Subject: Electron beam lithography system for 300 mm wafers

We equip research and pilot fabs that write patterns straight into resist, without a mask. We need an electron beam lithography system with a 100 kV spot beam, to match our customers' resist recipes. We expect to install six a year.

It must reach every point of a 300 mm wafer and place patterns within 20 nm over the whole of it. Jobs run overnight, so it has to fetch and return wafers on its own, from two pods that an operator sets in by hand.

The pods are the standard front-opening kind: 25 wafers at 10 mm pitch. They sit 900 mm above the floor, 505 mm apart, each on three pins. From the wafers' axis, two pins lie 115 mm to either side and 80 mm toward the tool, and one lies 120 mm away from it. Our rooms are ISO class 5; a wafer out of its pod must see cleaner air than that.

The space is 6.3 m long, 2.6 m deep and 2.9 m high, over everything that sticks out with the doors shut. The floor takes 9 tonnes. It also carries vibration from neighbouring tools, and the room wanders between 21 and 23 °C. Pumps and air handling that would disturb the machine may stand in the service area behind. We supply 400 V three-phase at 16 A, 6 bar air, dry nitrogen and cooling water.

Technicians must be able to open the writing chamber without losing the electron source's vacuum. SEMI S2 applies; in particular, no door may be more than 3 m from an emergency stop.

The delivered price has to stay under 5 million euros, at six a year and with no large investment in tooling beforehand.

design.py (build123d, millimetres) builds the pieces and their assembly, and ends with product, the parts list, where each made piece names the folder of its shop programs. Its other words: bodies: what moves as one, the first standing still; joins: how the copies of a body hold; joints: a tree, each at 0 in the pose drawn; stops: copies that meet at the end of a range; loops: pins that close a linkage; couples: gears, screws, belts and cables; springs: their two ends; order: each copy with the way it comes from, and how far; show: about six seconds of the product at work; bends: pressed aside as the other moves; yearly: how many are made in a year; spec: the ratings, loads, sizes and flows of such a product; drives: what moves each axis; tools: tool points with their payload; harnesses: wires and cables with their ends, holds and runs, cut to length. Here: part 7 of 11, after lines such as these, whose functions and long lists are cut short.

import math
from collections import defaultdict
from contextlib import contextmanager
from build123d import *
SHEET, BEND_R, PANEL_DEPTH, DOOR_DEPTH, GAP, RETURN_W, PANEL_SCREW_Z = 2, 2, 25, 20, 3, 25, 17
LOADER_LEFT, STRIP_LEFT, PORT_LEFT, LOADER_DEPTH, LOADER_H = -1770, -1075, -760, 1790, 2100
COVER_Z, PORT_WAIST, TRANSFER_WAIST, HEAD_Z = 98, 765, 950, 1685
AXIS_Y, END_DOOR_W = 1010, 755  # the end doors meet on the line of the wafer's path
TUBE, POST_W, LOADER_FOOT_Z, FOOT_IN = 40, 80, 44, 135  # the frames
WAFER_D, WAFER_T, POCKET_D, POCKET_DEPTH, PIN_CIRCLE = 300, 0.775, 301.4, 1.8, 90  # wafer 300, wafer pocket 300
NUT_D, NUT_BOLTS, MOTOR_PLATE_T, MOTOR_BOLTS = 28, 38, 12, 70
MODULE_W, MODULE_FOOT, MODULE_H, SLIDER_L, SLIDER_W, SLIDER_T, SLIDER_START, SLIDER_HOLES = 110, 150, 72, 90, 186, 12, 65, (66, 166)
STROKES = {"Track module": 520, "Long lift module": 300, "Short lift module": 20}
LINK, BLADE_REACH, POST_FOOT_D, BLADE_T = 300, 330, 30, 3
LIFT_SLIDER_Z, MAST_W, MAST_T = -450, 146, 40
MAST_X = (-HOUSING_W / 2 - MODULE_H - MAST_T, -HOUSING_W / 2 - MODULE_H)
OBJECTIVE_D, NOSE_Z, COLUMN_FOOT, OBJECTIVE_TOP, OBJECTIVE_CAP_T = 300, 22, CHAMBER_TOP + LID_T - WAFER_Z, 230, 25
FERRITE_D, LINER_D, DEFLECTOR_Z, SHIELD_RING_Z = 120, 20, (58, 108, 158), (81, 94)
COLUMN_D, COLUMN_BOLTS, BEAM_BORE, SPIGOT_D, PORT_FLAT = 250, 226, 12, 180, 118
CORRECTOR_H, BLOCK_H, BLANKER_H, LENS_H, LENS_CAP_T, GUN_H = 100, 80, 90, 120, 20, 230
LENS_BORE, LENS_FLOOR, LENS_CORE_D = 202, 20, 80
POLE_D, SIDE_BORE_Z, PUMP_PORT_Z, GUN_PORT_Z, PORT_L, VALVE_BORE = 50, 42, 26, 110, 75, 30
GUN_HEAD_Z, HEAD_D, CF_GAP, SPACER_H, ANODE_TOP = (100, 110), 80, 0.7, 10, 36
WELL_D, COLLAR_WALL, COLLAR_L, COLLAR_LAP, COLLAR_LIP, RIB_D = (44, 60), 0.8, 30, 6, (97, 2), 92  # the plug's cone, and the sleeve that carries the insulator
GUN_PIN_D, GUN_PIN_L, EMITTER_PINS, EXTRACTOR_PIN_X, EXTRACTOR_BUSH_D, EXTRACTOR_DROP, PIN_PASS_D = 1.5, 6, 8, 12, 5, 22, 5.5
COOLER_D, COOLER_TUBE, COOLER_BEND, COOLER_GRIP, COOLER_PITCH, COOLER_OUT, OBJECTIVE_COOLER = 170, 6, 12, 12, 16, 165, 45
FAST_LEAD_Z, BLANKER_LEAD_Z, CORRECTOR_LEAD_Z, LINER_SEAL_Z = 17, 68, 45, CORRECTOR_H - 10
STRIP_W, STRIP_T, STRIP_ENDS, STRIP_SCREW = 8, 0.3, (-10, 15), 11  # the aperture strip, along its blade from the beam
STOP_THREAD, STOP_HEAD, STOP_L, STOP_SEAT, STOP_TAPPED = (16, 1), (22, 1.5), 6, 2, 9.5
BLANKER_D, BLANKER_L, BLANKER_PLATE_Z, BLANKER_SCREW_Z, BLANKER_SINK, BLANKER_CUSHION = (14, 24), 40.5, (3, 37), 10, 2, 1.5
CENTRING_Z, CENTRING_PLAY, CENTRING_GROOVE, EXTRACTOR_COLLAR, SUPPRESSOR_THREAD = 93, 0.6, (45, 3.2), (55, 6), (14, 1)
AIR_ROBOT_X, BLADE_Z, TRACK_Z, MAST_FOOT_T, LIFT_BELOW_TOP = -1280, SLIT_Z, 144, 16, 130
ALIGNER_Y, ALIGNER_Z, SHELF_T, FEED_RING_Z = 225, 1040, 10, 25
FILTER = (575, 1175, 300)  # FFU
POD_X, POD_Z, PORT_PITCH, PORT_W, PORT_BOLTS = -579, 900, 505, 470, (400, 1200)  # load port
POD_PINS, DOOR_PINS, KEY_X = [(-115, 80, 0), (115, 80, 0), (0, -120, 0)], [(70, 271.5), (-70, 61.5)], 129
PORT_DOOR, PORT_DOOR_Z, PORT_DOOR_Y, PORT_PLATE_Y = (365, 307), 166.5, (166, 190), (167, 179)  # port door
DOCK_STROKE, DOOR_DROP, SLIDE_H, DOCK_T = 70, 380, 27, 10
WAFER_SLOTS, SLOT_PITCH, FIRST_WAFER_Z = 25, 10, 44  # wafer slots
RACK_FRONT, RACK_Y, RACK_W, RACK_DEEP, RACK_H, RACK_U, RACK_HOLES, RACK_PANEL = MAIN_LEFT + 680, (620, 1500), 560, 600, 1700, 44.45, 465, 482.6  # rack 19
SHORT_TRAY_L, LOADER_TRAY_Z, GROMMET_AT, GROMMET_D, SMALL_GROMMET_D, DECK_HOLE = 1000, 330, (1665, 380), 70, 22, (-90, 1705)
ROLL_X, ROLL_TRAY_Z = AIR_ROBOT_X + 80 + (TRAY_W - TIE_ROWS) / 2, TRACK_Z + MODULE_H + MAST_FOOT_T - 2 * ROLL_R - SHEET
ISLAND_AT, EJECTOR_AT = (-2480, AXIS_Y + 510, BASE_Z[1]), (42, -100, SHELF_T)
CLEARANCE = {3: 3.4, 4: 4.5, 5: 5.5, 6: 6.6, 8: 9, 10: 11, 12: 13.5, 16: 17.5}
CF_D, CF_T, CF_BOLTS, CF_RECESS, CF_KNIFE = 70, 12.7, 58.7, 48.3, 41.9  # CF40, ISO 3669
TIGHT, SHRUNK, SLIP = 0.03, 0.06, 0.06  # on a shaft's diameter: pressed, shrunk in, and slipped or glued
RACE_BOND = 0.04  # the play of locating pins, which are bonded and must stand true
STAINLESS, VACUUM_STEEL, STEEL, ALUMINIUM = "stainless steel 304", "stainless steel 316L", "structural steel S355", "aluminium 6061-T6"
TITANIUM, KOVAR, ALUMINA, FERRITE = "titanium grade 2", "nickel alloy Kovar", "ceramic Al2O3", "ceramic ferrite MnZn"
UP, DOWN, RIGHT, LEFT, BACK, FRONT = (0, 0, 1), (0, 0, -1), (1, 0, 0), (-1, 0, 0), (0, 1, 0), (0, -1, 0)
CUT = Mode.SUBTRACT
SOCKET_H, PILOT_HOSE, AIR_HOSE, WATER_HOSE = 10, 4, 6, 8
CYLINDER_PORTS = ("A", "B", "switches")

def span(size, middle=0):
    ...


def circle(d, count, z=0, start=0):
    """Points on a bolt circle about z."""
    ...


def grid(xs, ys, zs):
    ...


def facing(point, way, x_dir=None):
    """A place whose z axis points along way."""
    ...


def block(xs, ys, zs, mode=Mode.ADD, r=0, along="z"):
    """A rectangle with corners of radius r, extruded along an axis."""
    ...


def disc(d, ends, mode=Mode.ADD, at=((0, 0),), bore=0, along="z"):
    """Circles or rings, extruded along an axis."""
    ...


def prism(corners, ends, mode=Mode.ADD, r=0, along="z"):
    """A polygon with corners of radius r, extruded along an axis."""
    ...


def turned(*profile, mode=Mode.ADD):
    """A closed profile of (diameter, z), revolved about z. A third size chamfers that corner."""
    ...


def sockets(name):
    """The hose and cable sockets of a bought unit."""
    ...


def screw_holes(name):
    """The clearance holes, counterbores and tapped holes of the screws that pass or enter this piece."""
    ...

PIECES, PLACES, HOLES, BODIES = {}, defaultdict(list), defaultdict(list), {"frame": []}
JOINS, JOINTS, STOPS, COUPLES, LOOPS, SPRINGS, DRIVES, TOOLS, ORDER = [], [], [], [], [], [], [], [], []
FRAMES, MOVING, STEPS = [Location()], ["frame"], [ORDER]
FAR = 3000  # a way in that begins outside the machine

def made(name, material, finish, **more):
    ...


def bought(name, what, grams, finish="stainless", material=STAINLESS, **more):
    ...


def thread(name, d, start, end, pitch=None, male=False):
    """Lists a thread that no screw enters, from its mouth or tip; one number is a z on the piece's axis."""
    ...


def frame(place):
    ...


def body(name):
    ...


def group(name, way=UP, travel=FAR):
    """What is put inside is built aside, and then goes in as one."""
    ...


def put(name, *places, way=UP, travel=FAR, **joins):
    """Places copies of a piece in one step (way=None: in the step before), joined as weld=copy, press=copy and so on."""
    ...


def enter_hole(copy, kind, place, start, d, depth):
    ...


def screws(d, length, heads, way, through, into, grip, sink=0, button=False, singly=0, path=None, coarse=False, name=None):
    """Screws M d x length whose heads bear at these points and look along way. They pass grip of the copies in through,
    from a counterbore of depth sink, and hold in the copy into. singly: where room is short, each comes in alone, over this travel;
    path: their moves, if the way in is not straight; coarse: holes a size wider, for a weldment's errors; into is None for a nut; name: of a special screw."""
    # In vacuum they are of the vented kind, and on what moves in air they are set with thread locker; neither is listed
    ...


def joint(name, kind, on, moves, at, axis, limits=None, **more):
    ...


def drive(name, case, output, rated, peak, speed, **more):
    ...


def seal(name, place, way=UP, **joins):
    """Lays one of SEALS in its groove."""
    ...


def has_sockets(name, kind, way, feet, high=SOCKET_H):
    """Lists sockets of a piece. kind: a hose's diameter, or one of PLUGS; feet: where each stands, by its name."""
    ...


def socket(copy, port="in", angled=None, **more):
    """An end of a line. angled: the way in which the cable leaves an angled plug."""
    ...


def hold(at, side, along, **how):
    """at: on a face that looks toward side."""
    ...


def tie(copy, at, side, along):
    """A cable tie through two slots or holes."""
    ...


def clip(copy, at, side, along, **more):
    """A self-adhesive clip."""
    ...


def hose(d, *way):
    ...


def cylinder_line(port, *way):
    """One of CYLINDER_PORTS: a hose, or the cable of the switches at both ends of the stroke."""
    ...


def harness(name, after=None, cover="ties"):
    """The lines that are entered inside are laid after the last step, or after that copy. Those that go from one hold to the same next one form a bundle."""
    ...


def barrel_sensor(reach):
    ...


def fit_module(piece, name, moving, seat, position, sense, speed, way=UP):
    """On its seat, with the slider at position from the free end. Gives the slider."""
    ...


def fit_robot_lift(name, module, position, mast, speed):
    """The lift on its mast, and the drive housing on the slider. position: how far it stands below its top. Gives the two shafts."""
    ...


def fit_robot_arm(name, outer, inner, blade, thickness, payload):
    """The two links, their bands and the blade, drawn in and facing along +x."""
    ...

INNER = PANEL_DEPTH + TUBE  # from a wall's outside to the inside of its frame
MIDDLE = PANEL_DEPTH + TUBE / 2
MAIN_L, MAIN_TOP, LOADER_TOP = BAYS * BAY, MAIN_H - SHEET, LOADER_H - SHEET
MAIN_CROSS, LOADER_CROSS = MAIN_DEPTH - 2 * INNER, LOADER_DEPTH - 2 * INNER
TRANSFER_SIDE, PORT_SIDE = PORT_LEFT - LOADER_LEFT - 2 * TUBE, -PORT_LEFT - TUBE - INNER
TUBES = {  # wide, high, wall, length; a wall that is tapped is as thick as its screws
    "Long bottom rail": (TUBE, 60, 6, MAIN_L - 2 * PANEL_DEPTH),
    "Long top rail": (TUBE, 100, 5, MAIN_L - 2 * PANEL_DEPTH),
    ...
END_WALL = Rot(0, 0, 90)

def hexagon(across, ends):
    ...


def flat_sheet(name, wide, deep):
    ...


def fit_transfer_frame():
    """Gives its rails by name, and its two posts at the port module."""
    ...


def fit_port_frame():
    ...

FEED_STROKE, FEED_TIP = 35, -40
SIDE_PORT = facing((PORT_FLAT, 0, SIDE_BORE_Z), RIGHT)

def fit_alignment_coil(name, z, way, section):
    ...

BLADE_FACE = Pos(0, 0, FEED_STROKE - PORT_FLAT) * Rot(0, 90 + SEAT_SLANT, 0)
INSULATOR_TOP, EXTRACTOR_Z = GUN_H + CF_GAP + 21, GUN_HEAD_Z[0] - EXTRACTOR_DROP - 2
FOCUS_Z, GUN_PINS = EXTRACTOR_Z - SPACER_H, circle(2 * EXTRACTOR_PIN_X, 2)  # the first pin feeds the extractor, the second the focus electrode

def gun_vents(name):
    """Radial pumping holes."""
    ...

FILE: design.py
@made("Extractor", TITANIUM, "titanium")
def make_extractor():
    """Three screws in its collar hold it on the upper spacer, and shift it by up to 0.3 until its hole stands under the tip."""
    top, floor, (collar, high), bore = GUN_HEAD_Z[0] - SPACER_H, (EXTRACTOR_Z, EXTRACTOR_Z + 2), EXTRACTOR_COLLAR, 46 + CENTRING_PLAY
    with BuildPart() as part:
        rim = [(46, top - 1.5), (collar, top - 1.5, 0.5), (collar, top + high, 0.5), (bore, top + high, 0.5), (bore, top)]
        turned((1, floor[0]), (46, floor[0], 0.5), *rim, (30, top), (30, floor[1]), (1, floor[1]))
        screw_holes("Extractor")
        gun_vents("Extractor")
        disc(GUN_PIN_D, floor, CUT, GUN_PINS[:1])
        disc(PIN_PASS_D, floor, CUT, GUN_PINS[1:])
    return part.part


@made("Focus electrode", TITANIUM, "titanium")
def make_focus_electrode():
    """It hangs on ceramic under the extractor, at 5 to 9 kV over the cathode from a supply of its own, so the beam is never slowed. Its rim screens the head's braze."""
    low, top = FOCUS_Z - 6, GUN_HEAD_Z[1] + 4
    with BuildPart() as part:
        turned((6, low), (100, low), (100, top, 1.5), (90, top, 1.5), (90, GUN_HEAD_Z[0] - 4), (74, GUN_HEAD_Z[0] - 4), (74, FOCUS_Z + 1), (46.1, FOCUS_Z + 1), (46.1, FOCUS_Z), (6, FOCUS_Z))
        fillet(part.edges().filter_by(GeomType.CIRCLE).group_by(Axis.Z)[0].sort_by(SortBy.RADIUS)[-1], 14)
        gun_vents("Focus electrode")
        screw_holes("Focus electrode")  # the way in for the centring screws and their key
        disc(PIN_PASS_D, (FOCUS_Z - 2.5, FOCUS_Z), CUT, GUN_PINS[:1])
    return part.part


@made("Anode", VACUUM_STEEL, "stainless")
def make_anode():
    with BuildPart() as part:
        turned((6, 11), (30 - SLIP, 11, 1), (30 - SLIP, 20), (80, 20), (80, ANODE_TOP), (6, ANODE_TOP))
        fillet(part.edges().filter_by(GeomType.CIRCLE).group_by(Axis.Z)[-1].sort_by(SortBy.RADIUS)[-1], 14)
    return part.part


@bought("Gun plug", "high-voltage cable plug, angled, five poles, 100000 V", 2300, "black plastic", "rubber in a metal shell")
def make_gun_plug():
    """Its greased rubber cone is 3 longer than drawn: the screws press it into the insulator's cone, which it fills from head to flange, and drive out the air."""
    tip = GUN_HEAD_Z[1] - GUN_H - CF_GAP - 22
    with BuildPart() as part:
        turned((0, tip), (WELL_D[0], tip), (WELL_D[1], -1), (WELL_D[1], 0), (130, 0), (130, 10), (76, 10), (76, 80), (0, 80))
        disc(44, (-90, 0), at=[(0, 50)], along="x")
        disc(GUN_PIN_D, (tip, tip + GUN_PIN_L + 1), CUT, [*circle(EMITTER_PINS, 3), *GUN_PINS])  # its five contacts
        screw_holes("Gun plug")
    return part.part


has_sockets("Gun plug", "lead", LEFT, {"in": (-90, 0, 50)}, 0)


def fit_ion_pump(face, port):
    with frame(face):
        put("CF40 gasket", (0, 0, -0.65))
        screws(6, 25, circle(CF_BOLTS, 6, CF_GAP + CF_T, 30), UP, put("Ion pump", (0, 0, CF_GAP)), port, CF_GAP + CF_T, singly=27)


def fit_objective(lid):
    """Gives the corrector housing on top of it."""
    cap_top = OBJECTIVE_TOP + OBJECTIVE_CAP_T
    seal("Column foot seal", Pos(0, 0, COLUMN_FOOT))
    with group("objective"):
        yoke = put("Objective yoke")
        liner = put("Liner tube", (0, 0, NOSE_Z), glue=yoke)
        with group("ferrite core"):
            sleeve = put("Ferrite sleeve")
            put("Ferrite shield ring", (0, 0, SHIELD_RING_Z[0]), way=DOWN, glue=sleeve)
            put("Ferrite shield ring", (0, 0, SHIELD_RING_Z[1]), glue=sleeve)
            put("Upper ferrite pole", glue=sleeve)
            put("Pole flexure", way=DOWN, glue=[put("Lower ferrite pole", way=DOWN, glue=sleeve), yoke])
        for z in DEFLECTOR_Z:
            put("Deflection coil", (0, 0, z), glue=liner)
        with group("objective cap"):
            cap = put("Objective cap", (0, 0, OBJECTIVE_TOP))
            cooler = put("Cooling ring", Pos(0, 0, OBJECTIVE_TOP - 3 - COOLER_TUBE / 2) * Rot(0, 0, OBJECTIVE_COOLER), way=DOWN, glue=cap)
            put("Objective coil", Pos(0, 0, OBJECTIVE_TOP - 138) * Rot(0, 0, OBJECTIVE_COOLER), way=DOWN, glue=[cap, cooler])
        focus = put("Focus coil", (0, 0, cap_top + 10), glue=liner)
        for z, turn in ((1, 0), (43, 45)):
            put("Stigmator coil", Pos(0, 0, cap_top + z) * Rot(0, 0, turn), glue=focus)
        with group("corrector housing"):
            housing = put("Corrector housing", (0, 0, cap_top))
            put("Small seal", (0, 0, cap_top + LINER_SEAL_Z), way="opened")  # folded into the bore, it springs open in its groove
        screws(8, 50, circle(275, 4, cap_top + 15), UP, [housing, cap], yoke, 15 + OBJECTIVE_CAP_T)
        plates = [put("Backscatter detector", (0, 0, NOSE_Z - 4), way=DOWN), put("Shield plate", (0, 0, NOSE_Z - 6), way=DOWN)]
        screws(4, 16, circle(98, 3, NOSE_Z - 6), DOWN, plates, yoke, 6)
    screws(12, 45, circle(364, 6, COLUMN_FOOT + 30), UP, yoke, lid, 30)
    return housing


def fit_condenser(name):
    with group(f"{name} poles"):
        lower = put("Lower pole")
        put("Upper pole", braze=put("Pole spacer", (0, 0, 70), braze=lower))
    yoke = put("Lens yoke", way=DOWN, glue=lower)
    if name == "second condenser":  # the others stand in the sleeves of the blocks under them
        put("Lens shield", glue=yoke)
    put("Cooling ring", (0, 0, LENS_H - LENS_CAP_T - 2 - COOLER_TUBE / 2), glue=put("Lens coil", (0, 0, LENS_FLOOR), glue=yoke))  # heat-conducting resin
    cap = put("Lens cap", (0, 0, LENS_H - LENS_CAP_T))
    return [cap, yoke]


def fit_blade_drive(name, section, unit, blade, limits, thrust, speed):
    with frame(SIDE_PORT):
        seal("Flange seal", Location())
        with group(f"{name} drive"):
            case = put(unit)
            with body(name):
                rod = put(f"{unit} rod", way=None)
                tip = put(blade, way=DOWN)
                if blade == "Aperture blade":
                    screws(3, 6, [(1.5, 0, STRIP_SCREW - PORT_FLAT)], RIGHT, put("Aperture strip", way=RIGHT), tip, STRIP_T, button=True)
                else:
                    with frame(BLADE_FACE):
                        seal("Small seal", Location(), glue=tip)  # vulcanised in its groove
        screws(6, 20, circle(CF_BOLTS, 3, 10, 30), UP, case, section, 10)
        joint(name, "slide", "frame", name, (0, 0, 20), DOWN, limits)
        drive(name, case, rod, thrust, thrust, speed)


def fit_aperture_block(name):
    section = put("Aperture block")
    put("Aperture shield", glue=section)
    put("Electrode feedthrough", facing((0, 0, FAST_LEAD_Z), LEFT), way=LEFT, weld=section)
    put("Fast deflector", (0, 0, 2), way=DOWN, glue=section)
    fit_alignment_coil(name, BLOCK_H - 18, UP, section)
    fit_blade_drive("aperture", section, "Stepper feedthrough", "Aperture blade", (-5, 5), 100, 2)
    return [section]


def fit_blanker_block(name):
    section, face = put("Blanker block"), facing((PORT_FLAT - 10 + PORT_L, 0, PUMP_PORT_Z), RIGHT)
    put("Blanker shield", glue=section)
    port = put("Pump port", face, way=RIGHT, weld=section)
    put("Electrode feedthrough", facing((0, 0, BLANKER_LEAD_Z), LEFT), way=LEFT, weld=section)
    put("Stop aperture", facing((0, 0, STOP_SEAT), DOWN), way=DOWN)
    with group("blanker"), frame(Pos(0, 0, BLANKER_H - BLANKER_L - BLANKER_CUSHION)):
        tube_copy = put("Blanker insulator")
        for turn in (0, 180):
            with frame(Rot(0, 0, turn)):
                screws(3, 6, [(BLANKER_D[0] / 2 + 3, 0, BLANKER_SCREW_Z)], RIGHT, tube_copy, put("Blanker plate"), 3, BLANKER_SINK, button=True)
                enter_hole(tube_copy, "clear", facing((BLANKER_D[0] / 2, 0, BLANKER_SCREW_Z), RIGHT), 0, CLEARANCE[3], 1)  # out through the curve of the bore
    seal("Small seal", Pos(0, 0, BLANKER_H))  # a cushion, by which the condenser above clamps the insulator
    fit_ion_pump(face, port)
    return [section]


def fit_valve_block(name):
    section = put("Valve block")
    put("Valve seat", weld=section)  # a dummy wedge holds it in line while its rim is laser-welded
    put("Valve shield", glue=section)
    fit_alignment_coil(name, 2, DOWN, section)
    fit_blade_drive("column valve", section, "Air feedthrough", "Valve blade", (0, FEED_STROKE), 400, 100)
    return [section]


def fit_gun(below, start):
    """The gun comes off on its flange. On the bench, electrodes and suppressor unscrew, and are centred again under a microscope."""
    faces = [Rot(0, 0, turn) * facing((2 * PORT_L, 0, GUN_PORT_Z), RIGHT) for turn in (0, 180)]
    put("CF40 gasket", (0, 0, -0.65 - CF_GAP))
    with group("gun chamber"):
        chamber = put("Gun chamber")
        put("Gun shield", weld=chamber)  # three tacks
        put("Bakeout valve", facing((0, -PORT_L, GUN_PORT_Z), FRONT), way=FRONT, weld=chamber)
        ports = [put("Pump port", face, way=way, weld=chamber) for face, way in zip(faces, (RIGHT, LEFT))]
        put("Anode", weld=chamber)  # three tacks
    screws(10, 35, circle(COLUMN_BOLTS, 4, 20, start), UP, chamber, below, 20 + CF_GAP)
    put("CF160 gasket", (0, 0, GUN_H - 0.65))
    with group("gun"):
        insulator = put("Gun insulator")
        collar, head = put("Insulator collar", (0, 0, INSULATOR_TOP - COLLAR_L), braze=insulator), put("Gun head", way=DOWN, braze=insulator)
        put("Electrode spacer", (0, 0, GUN_HEAD_Z[0] - SPACER_H), way=DOWN, braze=head)
        flange = put("Gun flange", (0, 0, GUN_H + CF_GAP), way=DOWN, weld=collar)
        put("Extractor pin", *GUN_PINS, way=DOWN, weld=head)
        put("Emitter", way=DOWN, weld=head)
        put("Suppressor", way=DOWN)
        with group("electrodes", DOWN):  # brazed on a mandrel through both holes
            extractor = put("Extractor")
            focus = put("Focus electrode", way=DOWN, braze=put("Electrode spacer", (0, 0, FOCUS_Z), way=DOWN, braze=extractor))
        for turn in (60, 180, 300):
            with frame(Rot(0, 0, turn) * facing((EXTRACTOR_COLLAR[0] / 2, 0, CENTRING_Z), RIGHT)):
                enter_hole(extractor, "tap", Location(), 0, 3, 6)
                enter_hole(focus, "clear", Location(), EXTRACTOR_COLLAR[0] / 2 - 50, CLEARANCE[3], 14)
                put("Centring screw", travel=40)
    top = GUN_H + CF_GAP + 22
    screws(8, 35, circle(181, 20, top, 9), UP, flange, chamber, 22 + CF_GAP)
    screws(6, 20, circle(114, 3, top + 10), UP, put("Gun plug", (0, 0, top)), flange, 10)
    for face, port in zip(faces, ports):
        fit_ion_pump(face, port)


def fit_column(lid):
    """The sections are screwed one on another; their four screws stand 45 degrees from those of the next."""
    below, z = fit_objective(lid), OBJECTIVE_TOP + OBJECTIVE_CAP_T + CORRECTOR_H
    sections = [
        ("aperture block", fit_aperture_block, BLOCK_H, -90),
        ("third condenser", fit_condenser, LENS_H, 45),
        ("second condenser", fit_condenser, LENS_H, 0),
        ("blanker block", fit_blanker_block, BLANKER_H, 0),
        ("first condenser", fit_condenser, LENS_H, 0),
        ("valve block", fit_valve_block, BLOCK_H, -90),
    ]
    for k, (name, fit, height, turn) in enumerate(sections):
        seal("Column seal", Pos(0, 0, z))
        with frame(Pos(0, 0, z) * Rot(0, 0, turn)), group(name):
            section = fit(name)
        grip = (LENS_H if height == LENS_H else BLOCK_H) - 11
        screws(10, grip + 11, circle(COLUMN_BOLTS, 4, z + grip, 22.5 + 45 * k), UP, section, below, grip, height - grip)
        below, z = section[0], z + height
    with frame(Pos(0, 0, z + CF_GAP)):
        fit_gun(below, 22.5)


# ---------------------------------------------------------------- Air robot's mast, aligner and filter unit

MAST_FOOT_Z = TRACK_Z + MODULE_H


@made("Mast foot", ALUMINIUM, "anodised aluminium")
def make_mast_foot():
    with BuildPart() as part:
        block((MAST_X[0], ROLL_X - AIR_ROBOT_X + 25), span(MAST_W), (0, MAST_FOOT_T))
        disc(6, (0, MAST_FOOT_T), CUT, [(x, 0) for x in span(22, ROLL_X - AIR_ROBOT_X)])  # for the cables' tie
        screw_holes("Mast foot")
    return part.part


@made("Mast", ALUMINIUM, "anodised aluminium")
def make_mast():
    with BuildPart() as part:
        block(MAST_X, span(MAST_W), (0, BLADE_Z + LIFT_SLIDER_Z + SLIDER_START + LIFT_BELOW_TOP - MAST_FOOT_Z - MAST_FOOT_T))
        screw_holes("Mast")
    return part.part


@made("Aligner shelf", ALUMINIUM, "anodised aluminium")
def make_aligner_shelf():
    with BuildPart() as part:
        block(span(110), (PANEL_DEPTH + 3 - ALIGNER_Y, 45), (0, SHELF_T), r=6)
        disc(50.1, (0, SHELF_T), CUT)
        screw_holes("Aligner shelf")
    return part.part


CHUCK_TOP, CHUCK_GROOVES, CHUCK_GROOVE_W = ALIGNER_Z - TRANSFER_WAIST - 30, (23, 50, 77), 3.2


@made("Aligner chuck", "PEEK ESD", "black plastic")
def make_aligner_chuck():
    with BuildPart() as part:
        turned((14.05, 14, 0.5), (32, 14, 1), (32, CHUCK_TOP - 10), (90, CHUCK_TOP - 6), (90, CHUCK_TOP), (0, CHUCK_TOP), (0, 30), (14.05, 30))
        for d in CHUCK_GROOVES:  # the wafer lies flat on the lands between them, held by 130 N
            disc(d + CHUCK_GROOVE_W, (CHUCK_TOP - 1, CHUCK_TOP), CUT, bore=d - CHUCK_GROOVE_W)
        block((-CHUCK_GROOVES[-1] / 2, -CHUCK_GROOVES[0] / 2), span(CHUCK_GROOVE_W), (CHUCK_TOP - 1, CHUCK_TOP), CUT)
        disc(3, (FEED_RING_Z - 2, CHUCK_TOP), CUT, [(11.5, 0)])  # from the feed ring to the grooves
        disc(3, (11.5, 16), CUT, [(0, FEED_RING_Z)], along="x")
        screw_holes("Aligner chuck")
    return part.part


@bought("Feed ring", "rotary vacuum feed ring for a 32 mm hub, two PTFE lip seals, push-in 4 mm", 150, "aluminium", "aluminium")
def make_feed_ring():
    with BuildPart() as part:
        block(span(90), span(16), (SHELF_T, SHELF_T + 8), r=6)
        disc(58, (SHELF_T, FEED_RING_Z + 11))
        disc(32.1, (SHELF_T, FEED_RING_Z + 11), CUT)
        disc(38, span(5, FEED_RING_Z), CUT)
        sockets("Feed ring")
        disc(2.5, (-40, 0), CUT, [(FEED_RING_Z, 0)], along="y")
        screw_holes("Feed ring")
    return part.part


has_sockets("Feed ring", PILOT_HOSE, FRONT, {"in": (0, -29, FEED_RING_Z)})


@bought("Ejector", "vacuum ejector with solenoid valve, vacuum switch and filter, 6 bar, 24 V 2 W", 60, "light grey plastic", "plastic")
def make_ejector():
    with BuildPart() as part:
        block(span(16), span(80), (0, 6), r=3)
        block(span(16), span(56), (0, 28))
        sockets("Ejector")
        screw_holes("Ejector")
    return part.part


has_sockets("Ejector", "M8 4", UP, {"valve": (0, 0, 28)}, 0)
has_sockets("Ejector", AIR_HOSE, RIGHT, {"in": (8, 0, 15)})
has_sockets("Ejector", PILOT_HOSE, LEFT, {"vacuum": (-8, 0, 15)})


@bought("Edge sensor", "through-beam line sensor for a wafer's edge, 24 V 2 W", 160, "black anodised", "aluminium")
def make_edge_sensor():
    with BuildPart() as part:
        block(span(30), (-36, 24), (0, 80))
        block(span(30), (-8, 24), (32, 68), CUT)
        screw_holes("Edge sensor")
        sockets("Edge sensor")
    return part.part


has_sockets("Edge sensor", "M8 4", RIGHT, {"in": (15, -22, 55)})


@made("Ceiling", STAINLESS, "stainless")
def make_ceiling():
    with BuildPart() as part:
        block(span(TRANSFER_SIDE - 4), span(LOADER_CROSS - 4), (0, SHEET), r=3)
        block(span(FILTER[0] - 40), span(FILTER[1] - 40), (0, SHEET), CUT, 5)
    return part.part


@bought("Filter unit", "fan filter unit 1175 x 575, U15, 980 m3/h, 230 V 120 W", 29000, "aluminium", "aluminium")
def make_filter_unit():
    with BuildPart() as part:
        block(span(FILTER[0]), span(FILTER[1]), (0, FILTER[2]))
        block(span(FILTER[0] - 42), span(FILTER[1] - 42), (-20, 0), r=5)  # its outlet stands in the ceiling, so that it cannot slide
        block(span(FILTER[0] - 4), span(FILTER[1] - 4), (70, FILTER[2] - 2), CUT)  # the plenum over the filter
        disc(355, (FILTER[2] - 120, FILTER[2] - 2))  # fan
        disc(266, (FILTER[2] - 110, FILTER[2]), CUT, bore=100)
    return part.part


has_sockets("Filter unit", "C13", BACK, {"in": (200, FILTER[1] / 2, 120)}, 0)


@made("Port bulkhead", STAINLESS, "stainless")
def make_port_bulkhead():
    with BuildPart() as part:
        block((0, SHEET), (INNER + 3 - AXIS_Y, LOADER_DEPTH - INNER - 3 - AXIS_Y), (150, LOADER_TOP - 62))
        for y in span(PORT_PITCH):
            block((0, SHEET), span(PORT_W - 14, y), span(PORT_BOLTS[1] - 60, POD_Z), CUT, 5, "x")
        disc(GROMMET_D, (0, SHEET), CUT, [(GROMMET_AT[0] - AXIS_Y, GROMMET_AT[1])], along="x")
        screw_holes("Port bulkhead")
    return part.part


@bought("Grommet", "rubber grommet for a hole of 70 in 2 mm sheet", 16, "black rubber", "rubber")
def make_grommet():
    with BuildPart() as part:
        disc(GROMMET_D + 10, (-2, SHEET + 2), bore=GROMMET_D - 8)
        disc(GROMMET_D + 10, (0, SHEET), CUT, bore=GROMMET_D)
    return part.part


@bought("Small grommet", "rubber grommet for a hole of 22 in 2 mm sheet", 3, "black rubber", "rubber")
def make_small_grommet():
    """Its lips taper, so that a thumb pushes it in."""
    hole, bore, lip = SMALL_GROMMET_D, SMALL_GROMMET_D - 5, SMALL_GROMMET_D + 3
    with BuildPart() as part:
        turned((bore, -3), (hole, -3), (lip, 0), (hole, 0), (hole, SHEET), (lip, SHEET), (hole, SHEET + 3), (bore, SHEET + 3))
    return part.part


def deck_holes():
    return [(x, y, PORT_DECK_Z) for x, y, *_ in (DECK_HOLE, *[place.position for place in PLACES["Pod sensor"]])]


@made("Port deck", STAINLESS, "stainless")
def make_port_deck():
    with BuildPart() as part:
        add(flat_sheet("Port deck", PORT_SIDE - 4, LOADER_DEPTH - 2 * PANEL_DEPTH - 8))
        disc(SMALL_GROMMET_D, (0, SHEET), CUT, [tuple(Vector(at) - PLACES["Port deck"][0].position) for at in deck_holes()])
    return part.part


def fit_air_robot(beam):
    half = STROKES["Track module"] / 2
    with frame(facing((AIR_ROBOT_X, AXIS_Y - SLIDER_START - half, TRACK_Z), UP, BACK)):
        slider = fit_module("Track module", "track", "air robot mast", beam, half, 1, 250, [(0, 0, 40), (0, FAR, 0)])
    with frame(Pos(AIR_ROBOT_X, AXIS_Y, 0)), body("air robot mast"):
        with group("air robot", [(0, 0, 40), (-FAR, 0, 0)]):
            mast = put("Mast", (0, 0, MAST_FOOT_Z + MAST_FOOT_T))
            with frame(Pos(0, 0, BLADE_Z)):
                fit_robot_arm("air robot", *fit_robot_lift("air robot", "Long lift module", LIFT_BELOW_TOP, mast, 200), "Wafer blade", BLADE_T, 0.2)
            foot = put("Mast foot", (0, 0, MAST_FOOT_Z), way=DOWN)
            screws(10, 35, grid([sum(MAST_X) / 2], span(100), [MAST_FOOT_Z]), DOWN, foot, mast, MAST_FOOT_T)
        screws(6, 25, grid(span(SLIDER_HOLES[1]), span(SLIDER_HOLES[0]), [MAST_FOOT_Z - SLIDER_T]), DOWN, slider, foot, SLIDER_T)

def fit_aligner(waist_rail):
    with frame(Pos(AIR_ROBOT_X, ALIGNER_Y, TRANSFER_WAIST + 30)):
        with group("aligner", [(0, 0, 120), (0, -FAR, 0)]):
            shelf = put("Aligner shelf")
            case = put("Servo case", way=DOWN)
            with body("aligner"):
                shaft = put("Servo shaft", way=None)
            screws(5, 16, circle(MOTOR_BOLTS, 4, -7.5, 45), DOWN, case, shelf, 7.5)
            screws(4, 16, grid(span(76), [0], [SHELF_T + 8]), UP, put("Feed ring"), shelf, 8)
            with body("aligner"):
                screws(5, 20, [(0, 0, 40)], UP, put("Aligner chuck"), shaft, 10, CHUCK_TOP - 40)
            screws(4, 16, grid([0], span(16, 10 - WAFER_D / 2), [0]), DOWN, shelf, put("Edge sensor", (0, -WAFER_D / 2, SHELF_T)), SHELF_T)
            with frame(Pos(EJECTOR_AT)):
                screws(4, 16, grid([0], span(68), [6]), UP, put("Ejector"), shelf, 6)
            with harness("Chuck vacuum"):
                hose(PILOT_HOSE, socket("Ejector-1", "vacuum"), socket("Feed ring-1"))
        screws(5, 16, grid(span(80), [MIDDLE - ALIGNER_Y], [SHELF_T]), UP, shelf, waist_rail, SHELF_T)
        joint("aligner", "hinge", "frame", "aligner", (0, 0, -20), UP)
        drive("aligner", case, shaft, 0.64, 1.9, 360, brake=True)


# ---------------------------------------------------------------- Load ports: the origin is on the docked wafers' axis, y points into the tool

AIR_SLIDE, RODLESS, KEY_ACTUATOR = "slide table with air cylinder 16 x 70 and reed switches, 6 bar", "guided rodless air cylinder 25 x 380 with end lock and reed switches, 6 bar", "rotary air actuator, 90 degrees, 0.6 N m"
SHELF_Z, BRACKET_Z, RETRACT_AT, CYLINDER_X = (-62, -DOCK_T - SLIDE_H), (-72, -60), (130, 250), 206
POD_SENSOR, SLIDE_PORTS, DOCK_HOSES_AT, PORT_VALVES_AT = (-168, 110), [(17, -20, 0), (-17, 20, 0), (0, 0, 0)], (-84, -82), (-40, -190)
LOOP_X, LOOP_Z, ARM_HOSES_AT, KEY_FLAT = (-140, 30), -290, (-50, 205), 1.5
DOCK_SLIDE_X, POD_LOCK_D, POD_LIP_Z, LOCK_TIE = -60, 28, 10, (20, 70)


@made("Port plate", ALUMINIUM, "anodised aluminium")
def make_port_plate():
    with BuildPart() as part:
        block(span(PORT_W), PORT_PLATE_Y, span(PORT_BOLTS[1] + 80), r=6, along="y")
        block(span(PORT_DOOR[0] + 4), PORT_PLATE_Y, span(PORT_DOOR[1] + 4, PORT_DOOR_Z), CUT, 12, "y")
        disc(16, PORT_PLATE_Y, CUT, [DOCK_HOSES_AT[::-1]], along="y")
        disc(4, PORT_PLATE_Y, CUT, [(LOOP_Z, x) for loop in LOOP_X for x in span(14, loop)], along="y")  # for ties
        screw_holes("Port plate")
    return part.part


@made("Port shelf", ALUMINIUM, "anodised aluminium")
def make_port_shelf():
    with BuildPart() as part:
        prism([(-190, PORT_PLATE_Y[0]), (-190, 60), (-80, -150), (80, -150), (190, 60), (190, PORT_PLATE_Y[0])], SHELF_Z)
        disc(12, SHELF_Z, CUT, [POD_SENSOR])
        disc(14, SHELF_Z, CUT, [(DOCK_SLIDE_X + x, y) for x, y, _ in SLIDE_PORTS])
        block(span(44), span(44 + DOCK_STROKE, -DOCK_STROKE / 2), SHELF_Z, CUT, 12)  # for the pod lock
        disc(5, SHELF_Z, CUT, [(LOCK_TIE[0], y) for y in span(14, LOCK_TIE[1])])  # for the tie on its hoses
        screw_holes("Port shelf")
    return part.part


@bought("Pod sensor", "diffuse photoelectric sensor M12, 100 mm, 24 V 0.5 W, plug M12", 25)
def make_pod_sensor():
    return barrel_sensor(32)


has_sockets("Pod sensor", "M12 5", UP, {"in": (0, 0, 15)}, 0)


thread("Port shelf", 12, *[(*POD_SENSOR, z) for z in SHELF_Z], 1)
thread("Pod sensor", 12, -32, 0, 1, male=True)


@bought("Slide body", AIR_SLIDE, 330, "aluminium", "aluminium")
def make_slide_body():
    with BuildPart() as part:
        block(span(50), span(110), (0, 14))
        prism([(14, -6), (19, -9), (19, 9), (14, 6)], span(110), along="y")
        sockets("Slide body")
        screw_holes("Slide body")
    return part.part


has_sockets("Slide body", PILOT_HOSE, DOWN, dict(zip("AB", SLIDE_PORTS)))
has_sockets("Slide body", "lead", DOWN, {"switches": SLIDE_PORTS[2]}, 0)


@bought("Slide table", AIR_SLIDE, 240, "aluminium", "aluminium")
def make_slide_table():
    with BuildPart() as part:
        block(span(50), span(110), (14.1, SLIDE_H))
        prism([(14, -6.1), (19.05, -9.1), (19.05, 9.1), (14, 6.1)], span(110), CUT, along="y")
        screw_holes("Slide table")
    return part.part


@made("Dock plate", ALUMINIUM, "anodised aluminium")
def make_dock_plate():
    with BuildPart() as part:
        block(span(290), (-150, 115), (-DOCK_T, 0), r=20)
        disc(8, (-DOCK_T, 0), CUT, POD_PINS)
        disc(POD_LOCK_D, (-DOCK_T, 0), CUT)
        screw_holes("Dock plate")
    return part.part


POD_LOCK = "rotary air actuator with a T head, 90 degrees, 0.6 N m, nose M28 x 1.5, holds 300 N"


@bought("Pod lock", POD_LOCK, 160, "aluminium", "aluminium")
def make_pod_lock():
    with BuildPart() as part:
        turned((0, -84), (32, -84), (32, -DOCK_T), (POD_LOCK_D, -DOCK_T), (POD_LOCK_D, 0), (0, 0))
        hexagon(32, (-DOCK_T - 8, -DOCK_T))
        disc(8.1, (-50.1, 0), CUT)
        sockets("Pod lock")
    return part.part


@bought("Pod lock key", POD_LOCK, 35)
def make_pod_lock_key():
    """It turns over the lips in the pod's base, and keeps the pod on its pins while the door is drawn or pressed home."""
    with BuildPart() as part:
        disc(8, (-50, POD_LIP_Z + 1))
        block(span(25), span(10), (POD_LIP_Z + 0.2, POD_LIP_Z + 4), r=4)
    return part.part


thread("Pod lock", POD_LOCK_D, 0, -DOCK_T, 1.5, male=True)
thread("Dock plate", POD_LOCK_D, -DOCK_T, 0, 1.5)
has_sockets("Pod lock", PILOT_HOSE, RIGHT, dict(zip("AB", grid([15], span(10), [-76]))))


@made("Pod pin", STAINLESS, "stainless")
def make_pod_pin():
    with BuildPart() as part:
        turned((0, -9), (8 - RACE_BOND, -9, 0.8), (8 - RACE_BOND, 0), (12, 0), (12, 8.5), (3, 13), (0, 13))
        fillet(part.edges().filter_by(GeomType.CIRCLE).sort_by(Axis.Z)[-2:], 3)
    return part.part


@bought("Door cylinder", RODLESS, 1300, "aluminium", "aluminium")
def make_door_cylinder():
    with BuildPart() as part:
        block(span(32), (0, 32), (-DOOR_DROP - 160, -30))
        prism([(-6, 32), (6, 32), (9, 37), (-9, 37)], (-DOOR_DROP - 135, -60))
        sockets("Door cylinder")
        screw_holes("Door cylinder")
    return part.part


has_sockets("Door cylinder", PILOT_HOSE, LEFT, {"A": (-16, 12, -56), "B": (-16, 12, -72)})
has_sockets("Door cylinder", "lead", LEFT, {"switches": (-16, 12, -88)}, 0)


@bought("Door carriage", RODLESS, 260, "aluminium", "aluminium")
def make_door_carriage():
    with BuildPart() as part:
        block(span(32), (32.1, 90), (BRACKET_Z[0] - 58, BRACKET_Z[0]))
        prism([(-6.1, 32), (6.1, 32), (9.1, 37.05), (-9.1, 37.05)], (BRACKET_Z[0] - 58, BRACKET_Z[0]), CUT)
        screw_holes("Door carriage")
    return part.part


@made("Door bracket", ALUMINIUM, "anodised aluminium")
def make_door_bracket():
    with BuildPart() as part:
        block((RETRACT_AT[0] - 28, CYLINDER_X + 16), (220, 290), BRACKET_Z, r=5)
        disc(14, BRACKET_Z, CUT, [(RETRACT_AT[0] + x, RETRACT_AT[1] + y) for x, y, _ in SLIDE_PORTS])
        screw_holes("Door bracket")
    return part.part


ARM_Z = (BRACKET_Z[1] + SLIDE_H, BRACKET_Z[1] + SLIDE_H + DOCK_T)


@made("Door arm", ALUMINIUM, "anodised aluminium")
def make_door_arm():
    near, right = PORT_DOOR_Y[1], RETRACT_AT[0] + 28
    with BuildPart() as part:
        prism([(-62, near), (right, near), (right, 290), (right - 56, 290), (-62, near + 30)], ARM_Z, r=5)
        block(span(72), (near, near + 20), (ARM_Z[1], 60))
        disc(9.8, ARM_Z, CUT, [ARM_HOSES_AT])  # grips the keys' four hoses
        screw_holes("Door arm")
    return part.part


@made("Port door", ALUMINIUM, "anodised aluminium")
def make_port_door():
    with BuildPart() as part:
        block(span(PORT_DOOR[0]), PORT_DOOR_Y, span(PORT_DOOR[1], PORT_DOOR_Z), r=10, along="y")
        disc(5.1, PORT_DOOR_Y, CUT, [(PORT_DOOR_Z, x) for x in span(2 * KEY_X)], along="y")
        disc(6, PORT_DOOR_Y, CUT, [(z, x) for x, z in DOOR_PINS], along="y")
        screw_holes("Port door")
    return part.part


@made("Door pin", STAINLESS, "stainless")
def make_door_pin():
    with BuildPart() as part:
        turned((0, -12), (6 - RACE_BOND, -12, 0.8), (6 - RACE_BOND, 0), (9, 0), (9, 9), (5, 11), (0, 11))
    return part.part


@made("Latch key", STAINLESS, "stainless")
def make_latch_key():
    with BuildPart() as part:
        turned((0, -32), (5, -32, 0.5), (5, 5), (13, 5), (13, 9), (0, 9))
        block(span(6), (KEY_FLAT, 3), (-32, -23), CUT)  # the flat that the actuator turns it by
        for side in (-1, 1):
            block(span(14), (side * 2.5, side * 8), (5, 9), CUT)
    return part.part


@bought("Key actuator", KEY_ACTUATOR, 110, "aluminium", "aluminium")
def make_key_actuator():
    with BuildPart() as part:
        block(span(56), span(32), (-30, -24), r=4)
        disc(32, (-60, -30))
        disc(10.1, (-55.1, -24), CUT)
        sockets("Key actuator")
        screw_holes("Key actuator")
    return part.part


has_sockets("Key actuator", PILOT_HOSE, DOWN, {"A": (8, 0, -60), "B": (-8, 0, -60)})


@bought("Key actuator shaft", KEY_ACTUATOR, 16)
def make_key_actuator_shaft():
    with BuildPart() as part:
        disc(10, (-55, -24.1))
        disc(5 + SLIP, (-32, -24.1), CUT)
        block(span(6), (KEY_FLAT + SLIP / 2, 3), (-32, -24.1))
    return part.part


@bought("Pod", "front opening wafer pod 300 mm, 25 slots", 3400, "#b8702a plastic", "PC", prop=True)
def make_pod():
    front = PORT_DOOR_Y[0] - 0.5
    with BuildPart() as part:
        prism([(-195, front), (-195, -60), (-110, -170), (110, -170), (195, -60), (195, front)], (5, 325))
        prism([(-183, front), (-183, -56), (-104, -160), (104, -160), (183, -56), (183, front)], (18, 316), CUT)
        shelves = [FIRST_WAFER_Z - 1 + SLOT_PITCH * k for k in range(WAFER_SLOTS)]
        with Locations(*grid(span(320), [10], shelves)):
            Box(50, 120, 2)
        block(span(80), span(80), (325, 337))
        block(span(142), span(142), (337, 343), r=8)  # the hoist's flange
        block(span(33), span(13), (5, POD_LIP_Z), CUT)  # the retaining feature
        disc(34, (POD_LIP_Z, POD_LIP_Z + 6), CUT)
        for x, y, _ in POD_PINS:  # FOUP base
            with Locations(Pos(x, y, 14.5 - 10 * math.sqrt(2)) * Rot(0, 0, math.degrees(math.atan2(y, x))) * Rot(45, 0, 0)):
                Box(60, 20, 20, mode=CUT)
    return part.part


@bought("Pod door", "door of a front opening wafer pod 300 mm", 800, "#b8702a plastic", "PC", prop=True)
def make_pod_door():
    face = PORT_DOOR_Y[0]
    with BuildPart() as part:
        block(span(363), (face - 14, face), span(296, 167), r=10, along="y")
        disc(9.1, (face - 12, face), CUT, [(z, x) for x, z in DOOR_PINS], along="y")
        for x in span(2 * KEY_X):
            disc(15, (face - 10, face - 5), CUT, [(PORT_DOOR_Z, x)], along="y")
            block(span(5.3, x), (face - 5, face), span(14, PORT_DOOR_Z), CUT)
    return part.part


def manifold(name, valves, pitch):
    """Solenoid valves side by side on a block that has their sockets."""
    with BuildPart() as part:
        block(span(valves * pitch + 30), span(50), (0, 24))
        for k in range(valves):
            block(span(pitch - 1, (k - (valves - 1) / 2) * pitch), span(46), (24, 38), r=1)
        sockets(name)
        screw_holes(name)
    return part.part


@bought("Port valves", "valve island, six 5/3 closed-centre solenoid valves with throttles and a coil supply of their own, six inputs, 24 V 6 W, 6 bar", 420, "light grey plastic", "aluminium")
def make_port_valves():
    return manifold("Port valves", 6, 15)


has_sockets("Port valves", PILOT_HOSE, FRONT, {"dock A": (-50, -25, 12), "dock B": (-38, -25, 12), "lock A": (-26, -25, 12), "lock B": (-14, -25, 12), "drop A": (38, -25, 12), "drop B": (50, -25, 12)})
has_sockets("Port valves", PILOT_HOSE, BACK, {port: (x, 25, 12) for port, x in zip(("left A", "left B", "right A", "right B", "draw A", "draw B"), (-50, -38, -26, -14, 38, 50))})
has_sockets("Port valves", "M12 5", RIGHT, {"bus": (60, -14, 12)})
has_sockets("Port valves", "M8 4", FRONT, {"dock switches": (5, -25, 12), "drop switches": (25, -25, 12)})
has_sockets("Port valves", "M8 4", BACK, {"draw switches": (25, 25, 12)})
has_sockets("Port valves", AIR_HOSE, LEFT, {"in": (-60, -14, 12)})


def lay_port_hoses(name, k):
    """Of the first or second port. The hoses to its door hang in loops that take the drop and the draw."""
    valves, plate, wall = f"Port valves-{k}", f"Port plate-{k}", PORT_PLATE_Y[1]
    with harness(f"{name} dock"):
        x, z = DOCK_HOSES_AT
        way = (x, wall + 32, z - 22), hold((x, wall + 4, z), (0, 0, 0), FRONT), clip(f"Port shelf-{k}", (x + 10, 90, SHELF_Z[0]), DOWN, FRONT)
        for port, (x, y, _) in zip(CYLINDER_PORTS, SLIDE_PORTS):
            cylinder_line(port, socket(valves, f"dock {port}", LEFT if port == "switches" else None), *way, (DOCK_SLIDE_X + x - 4, y + 22, z - 4), socket(f"Slide body-{2 * k - 1}", port))
        loop = (-45, 62, -74), tie(f"Port shelf-{k}", (*LOCK_TIE, SHELF_Z[0]), DOWN, RIGHT), (130, 70, -72), (170, 30, -76), (120, -5, -76)
        for port in "AB":
            hose(PILOT_HOSE, socket(valves, f"lock {port}"), *way, *loop, socket(f"Pod lock-{k}", port))
    with harness(f"{name} door drop"):
        way = clip(plate, (90, wall, -70), BACK, RIGHT)
        for port in CYLINDER_PORTS:
            cylinder_line(port, socket(valves, f"drop {port}"), way, socket(f"Door cylinder-{k}", port))
    with harness(f"{name} door draw"):
        way = tie(plate, (LOOP_X[1], wall, LOOP_Z), BACK, DOWN)
        for port, (x, y, _) in zip(CYLINDER_PORTS, SLIDE_PORTS):
            x, y = RETRACT_AT[0] + x, RETRACT_AT[1] + y
            loop = ((x + LOOP_X[1]) / 2, (y + wall) / 2, LOOP_Z - 85), (x, y, LOOP_Z), (x, y, -150)
            cylinder_line(port, socket(valves, f"draw {port}"), way, *loop, socket(f"Slide body-{2 * k}", port))
    with harness(f"{name} keys"):
        x, y = ARM_HOSES_AT
        loop = ((x + LOOP_X[0]) / 2, (y + wall) / 2, LOOP_Z - 55), (x, y, LOOP_Z), (x, y, -150)
        way = tie(plate, (LOOP_X[0], wall, LOOP_Z), BACK, DOWN), *loop, hold((x, y, sum(ARM_Z) / 2), (0, 0, 0), UP, by=f"Door arm-{k}")
        for side, x, copy in zip(("left", "right"), span(2 * KEY_X), (2 * k - 1, 2 * k)):
            near = [(0, 225, 75)] * (x > 0) + [clip(f"Port door-{k}", (0.7 * x, PORT_DOOR_Y[1], 95), BACK, RIGHT if x > 0 else UP)]
            for port in "AB":
                hose(PILOT_HOSE, socket(valves, f"{side} {port}"), *way, *near, (x, 262, PORT_DOOR_Z - 25), socket(f"Key actuator-{copy}", port))


def fit_slide(name, seat, seat_t, at, way):
    """An air slide on top of seat. Gives its table."""
    fixed = MOVING[-1]
    with frame(Pos(*at)):
        case = put("Slide body")
        with body(name):
            table = put("Slide table", way=None)
        screws(5, 16, [(-17, -20, -9), (17, 20, -9)], DOWN, seat, case, 9, seat_t - 9)
        joint(name, "slide", fixed, name, (0, 0, 16), way, (0, DOCK_STROKE))
        drive(name, case, table, 120, 120, 100)
    return table


def fit_load_port(name, with_pod):
    """Gives the port's plate."""
    dock, drop, draw = f"{name} dock", f"{name} door drop", f"{name} door draw"
    plate, shelf = put("Port plate"), put("Port shelf", way=FRONT)
    screws(8, 35, grid(span(320), [PORT_PLATE_Y[1] - 2], [sum(SHELF_Z) / 2]), BACK, plate, shelf, 10, 2)
    put("Pod sensor", facing((*POD_SENSOR, SHELF_Z[0]), DOWN), way=DOWN, travel=60)
    table = fit_slide(dock, shelf, SHELF_Z[1] - SHELF_Z[0], (DOCK_SLIDE_X, 0, SHELF_Z[1]), FRONT)
    with body(dock):
        with group(dock):
            deck = put("Dock plate")
            pins = put("Pod pin", *POD_PINS, glue=deck)
        screws(5, 10, [(DOCK_SLIDE_X - 17, -20, -6), (DOCK_SLIDE_X + 17, 20, -6)], UP, deck, table, DOCK_T - 6, 6, button=True)
        key, case = f"{name} pod lock", put("Pod lock", way=DOWN, travel=100)
        with body(key):
            shaft = put("Pod lock key", way=None)
        joint(key, "hinge", dock, key, (0, 0, -20), UP, (0, 90))
        drive(key, case, shaft, 0.6, 0.6, 180)
        if with_pod:  # the port's door is set to it
            with group("pod"):
                pod = put("Pod", rests=pins)
                put("Wafer", (0, 0, FIRST_WAFER_Z + SLOT_PITCH * 6), way=BACK, rests=pod)
                with body(draw):
                    pod_door = put("Pod door", way=BACK)
    with frame(Pos(CYLINDER_X, PORT_PLATE_Y[1], 0)):
        cylinder = put("Door cylinder", way=BACK)
        with body(drop):
            carriage = put("Door carriage", way=None)
        screws(5, 35, grid([0], [26], (-DOOR_DROP - 148, -42)), BACK, cylinder, plate, 26, 6, button=True)
        joint(drop, "slide", "frame", drop, (0, 34, -100), DOWN, (0, DOOR_DROP), after={draw: DOCK_STROKE})
        drive(drop, cylinder, carriage, 290, 290, 200, brake=True)  # its end lock holds it at the top, and its throttles let it sink slowly
    with body(drop):
        bracket = put("Door bracket", way=BACK)
        screws(6, 25, grid([CYLINDER_X], (232, 258), [BRACKET_Z[1]]), UP, bracket, carriage, 12)
        table = fit_slide(draw, bracket, 12, (*RETRACT_AT, BRACKET_Z[1]), BACK)
    with body(draw):
        with group(f"{name} door", BACK):
            leaf = put("Port door")
            door_pins = put("Door pin", *[facing((x, PORT_DOOR_Y[0], z), FRONT) for x, z in DOOR_PINS], way=FRONT, glue=leaf)
            for side, x in zip(("left", "right"), span(2 * KEY_X)):
                with frame(facing((x, PORT_DOOR_Y[0], PORT_DOOR_Z), FRONT)):
                    key, case = f"{name} {side} key", put("Key actuator", way=DOWN)
                    with body(key):
                        shaft = put("Key actuator shaft", way=None)
                        put("Latch key", glue=shaft)
                    screws(4, 16, grid(span(44), [0], [-30]), DOWN, case, leaf, 6)
                    joint(key, "hinge", draw, key, (0, 0, -40), UP, (0, 90))
                    drive(key, case, shaft, 0.6, 0.6, 180)
            arm = put("Door arm", way=BACK)
            screws(6, 35, grid(span(56), [PORT_DOOR_Y[1] + 20], [40]), BACK, arm, leaf, 20)
        screws(5, 10, [(RETRACT_AT[0] + x, RETRACT_AT[1] + y, ARM_Z[1] - 6) for x, y in ((-17, -20), (17, 20))], UP, arm, table, DOCK_T - 6, 6, button=True)
    with frame(facing((PORT_VALVES_AT[0], PORT_PLATE_Y[1], PORT_VALVES_AT[1]), BACK, RIGHT)):
        screws(5, 35, grid(span(106), [0], [24]), UP, put("Port valves"), plate, 24, button=True)
    lay_port_hoses(name.capitalize(), len(PLACES["Port plate"]))
    if with_pod:
        JOINS.extend([pod_door, pin, "rests"] for pin in door_pins)  # it is latched in the pod until the keys turn
    return plate


def fit_loader():
    """Gives the rails of its two modules."""
    with group("transfer module", RIGHT):
        transfer, joint_posts = fit_transfer_frame()
        fit_air_robot(transfer["track"])
        fit_aligner(transfer["front"][1])
        centre = ((LOADER_LEFT + PORT_LEFT) / 2, LOADER_DEPTH / 2)
        ceiling = put("Ceiling", (*centre, HEAD_Z + 30), weld=transfer["ceiling"])
        put("Filter unit", (*centre, HEAD_Z + 30 + SHEET), rests=ceiling)
        bulkhead = put("Port bulkhead", (PORT_LEFT, AXIS_Y, 0), way=RIGHT)
        put("Grommet", facing((PORT_LEFT, *GROMMET_AT), RIGHT), way=RIGHT, travel=30, snap=bulkhead)
        for name, y in zip(("front port", "rear port"), span(PORT_PITCH, AXIS_Y)):
            with frame(Pos(POD_X, y, POD_Z) * END_WALL):
                with group(name, FRONT):
                    plate = fit_load_port(name, name == "front port")
                for z, port_rail in zip(span(PORT_BOLTS[1]), transfer["port"]):
                    screws(8, 50, grid(span(PORT_BOLTS[0]), [PORT_PLATE_Y[0] + 4], [z]), FRONT, [plate, bulkhead], port_rail, 8 + SHEET, 4)  # both walls are tapped
    with group("port module", RIGHT):
        port, posts = fit_port_frame()
    with frame(Pos((PORT_LEFT - PANEL_DEPTH) / 2, LOADER_DEPTH - INNER, 132)):
        fit_control_plate(port["rear"][:2], LOADER_DEVICES)
    deck = put("Port deck", ((PORT_LEFT - PANEL_DEPTH) / 2, LOADER_DEPTH / 2, PORT_DECK_Z), way=FRONT)
    for y, wall in ((MIDDLE, "front"), (LOADER_DEPTH - MIDDLE, "rear")):  # it comes out when a load port is changed
        screws(5, 10, [((PORT_LEFT - PANEL_DEPTH) / 2, y, PORT_DECK_Z + SHEET)], UP, deck, port[wall][1], SHEET, button=True)
    put("Small grommet", *deck_holes(), way=DOWN, travel=10, snap=deck)
    wall = TUBES["Port joint post"][2]
    for y, post, joint_post in zip((MIDDLE, LOADER_DEPTH - MIDDLE), posts, joint_posts):
        screws(8, 45, grid([PORT_LEFT + wall], [y], (400, 1850)), RIGHT, post, joint_post, wall, TUBE - wall)  # both walls are tapped
    return transfer, port


# ---------------------------------------------------------------- Racks and control plates

RACK_UNITS = {  # what it is, height in rack units, depth, kilograms
    "Gun supply": ("high-voltage supply 100 kV with floating heater, suppressor, extractor and focus supplies, and its output cable potted in, 230 V 400 W", 8, 540, 70),
    "Chiller": ("thermoelectric water-to-water chiller, two circuits of 2 l/min to 0.01 K, with drip pan and leak sensor, 230 V 1000 W", 6, 520, 32),
    "Pump controller": ("controller for three ion pumps, two turbopumps and gauges, 230 V 1200 W", 4, 450, 18),
    "Pattern computer": ("rack computer with pattern generator card, 230 V 500 W", 4, 540, 22),
    "Laser unit": ("stabilised laser 633 nm with two interferometer counters, 230 V 80 W", 3, 450, 12),
}
RACKS = (("Chiller", "Gun supply", "Pump controller"), ("Pattern computer", "Laser unit", "Amplifier panel"))  # from the floor up: water lies under all that is live
HV_OUTLET = (60, 140, 120)
RAIL_DEVICES = {  # what it is, wide, high, deep, grams
    "Main breaker": ("circuit breaker 4-pole C16 400 V, lockable", 72, 85, 70, 480),
    "Contactor": ("safety contactor 3-pole 400 V 25 A, mirror contact, coil 24 V DC", 45, 85, 95, 520),
    "Branch breakers": ("four circuit breakers 2-pole C10 400 V on a comb busbar", 144, 85, 70, 1000),
    "Control supply": ("rail power supply 230 V to 24 V DC, 20 A, 480 W", 86, 125, 128, 1500),
    "Safety relay": ("safety relay, three inputs of two channels, 24 V 3 W", 22.5, 100, 115, 200),
    "Terminal block": ("forty two-tier rail terminals 4 mm2, 400 V, with jumpers, earth feet and a fuse in each 24 V way", 248, 60, 70, 800),
    "Servo drive": ("servo drive for three axes of 0.4 kW, 230 V, safe torque off, with rail clip", 85, 168, 170, 1900),
    "Stepper drive": ("stepper drive with bus port, 24 V 1.5 A, with rail clip", 30, 100, 110, 200),
    "Controller": ("PLC with two bus ports, 32 in, 16 out, 24 V 12 W", 130, 100, 75, 500),
    "Peltier controller": ("Peltier controller with Pt100 input and bus port, 24 V 70 W, with rail clip", 40, 100, 110, 300),
}
MAIN_DEVICES = (["Servo drive"] * 2 + ["Stepper drive", "Terminal block"], ["Main breaker", "Contactor", "Branch breakers", "Control supply", "Safety relay"])
LOADER_DEVICES = (["Servo drive"] * 2, ["Controller", "Safety relay", "Terminal block", "Peltier controller"])
for unit_name, (unit_kind, _, _, unit_kg) in RACK_UNITS.items():
    bought(unit_name, unit_kind, 1000 * unit_kg, "light grey paint", "steel")
for device_name, (device_kind, *_, device_grams) in RAIL_DEVICES.items():
    bought(device_name, device_kind, device_grams, "light grey plastic", "plastic")


@bought("Rack", "open 19 inch rack, 36 units, 600 deep", 42000, "dark grey paint", "steel")
def make_rack():
    with BuildPart() as part:
        block((-RACK_DEEP, 0), span(RACK_W), (0, RACK_H))
        block((-RACK_DEEP, 0), span(450), (10, RACK_H - 10), CUT)
        block((30 - RACK_DEEP, -30), span(RACK_W), (10, RACK_H - 10), CUT)
        screw_holes("Rack")
    return part.part


def make_rack_unit(name):
    _, units, deep, _ = RACK_UNITS[name]
    high = units * RACK_U - 0.8
    with BuildPart() as part:
        block((0, 3), span(RACK_PANEL), (0, high))
        block((-deep, 0), span(440), (1, high - 1))
        for y in span(410):
            block((3, 38), span(10, y), span(70, high / 2), r=4, along="y")  # handles
            block((3, 28), span(10, y), span(50, high / 2), CUT)
        if name == "Gun supply":  # the earthed elbow in which the cable leaves the potted stack
            disc(76, (3, HV_OUTLET[0] + 30), at=[HV_OUTLET[1:]], along="x")
            disc(44, (HV_OUTLET[2], HV_OUTLET[2] + 90), at=[HV_OUTLET])
        sockets(name)
        screw_holes(name)
    return part.part


for unit_name, (_, unit_u, unit_deep, _) in RACK_UNITS.items():
    has_sockets(unit_name, "C13", LEFT, {"mains": (-unit_deep, 120, unit_u * RACK_U / 2)}, 0)
    has_sockets(unit_name, "RJ45", LEFT, {"bus in": (-unit_deep, -150, 40), "bus out": (-unit_deep, -150, unit_u * RACK_U - 40)}, 0)
has_sockets("Gun supply", "M12 5", LEFT, {"doors": (-540, -190, 180), "vacuum": (-540, 190, 260)})
has_sockets("Pump controller", "M12 5", LEFT, {"vacuum": (-450, 190, 90)})
has_sockets("Gun supply", "lead", UP, {"gun": (HV_OUTLET[0], HV_OUTLET[1], HV_OUTLET[2] + 90)}, 0)
has_sockets("Pump controller", "M17 9", RIGHT, {"main pump": (3, -150, 45), "lock pump": (3, -110, 45)})
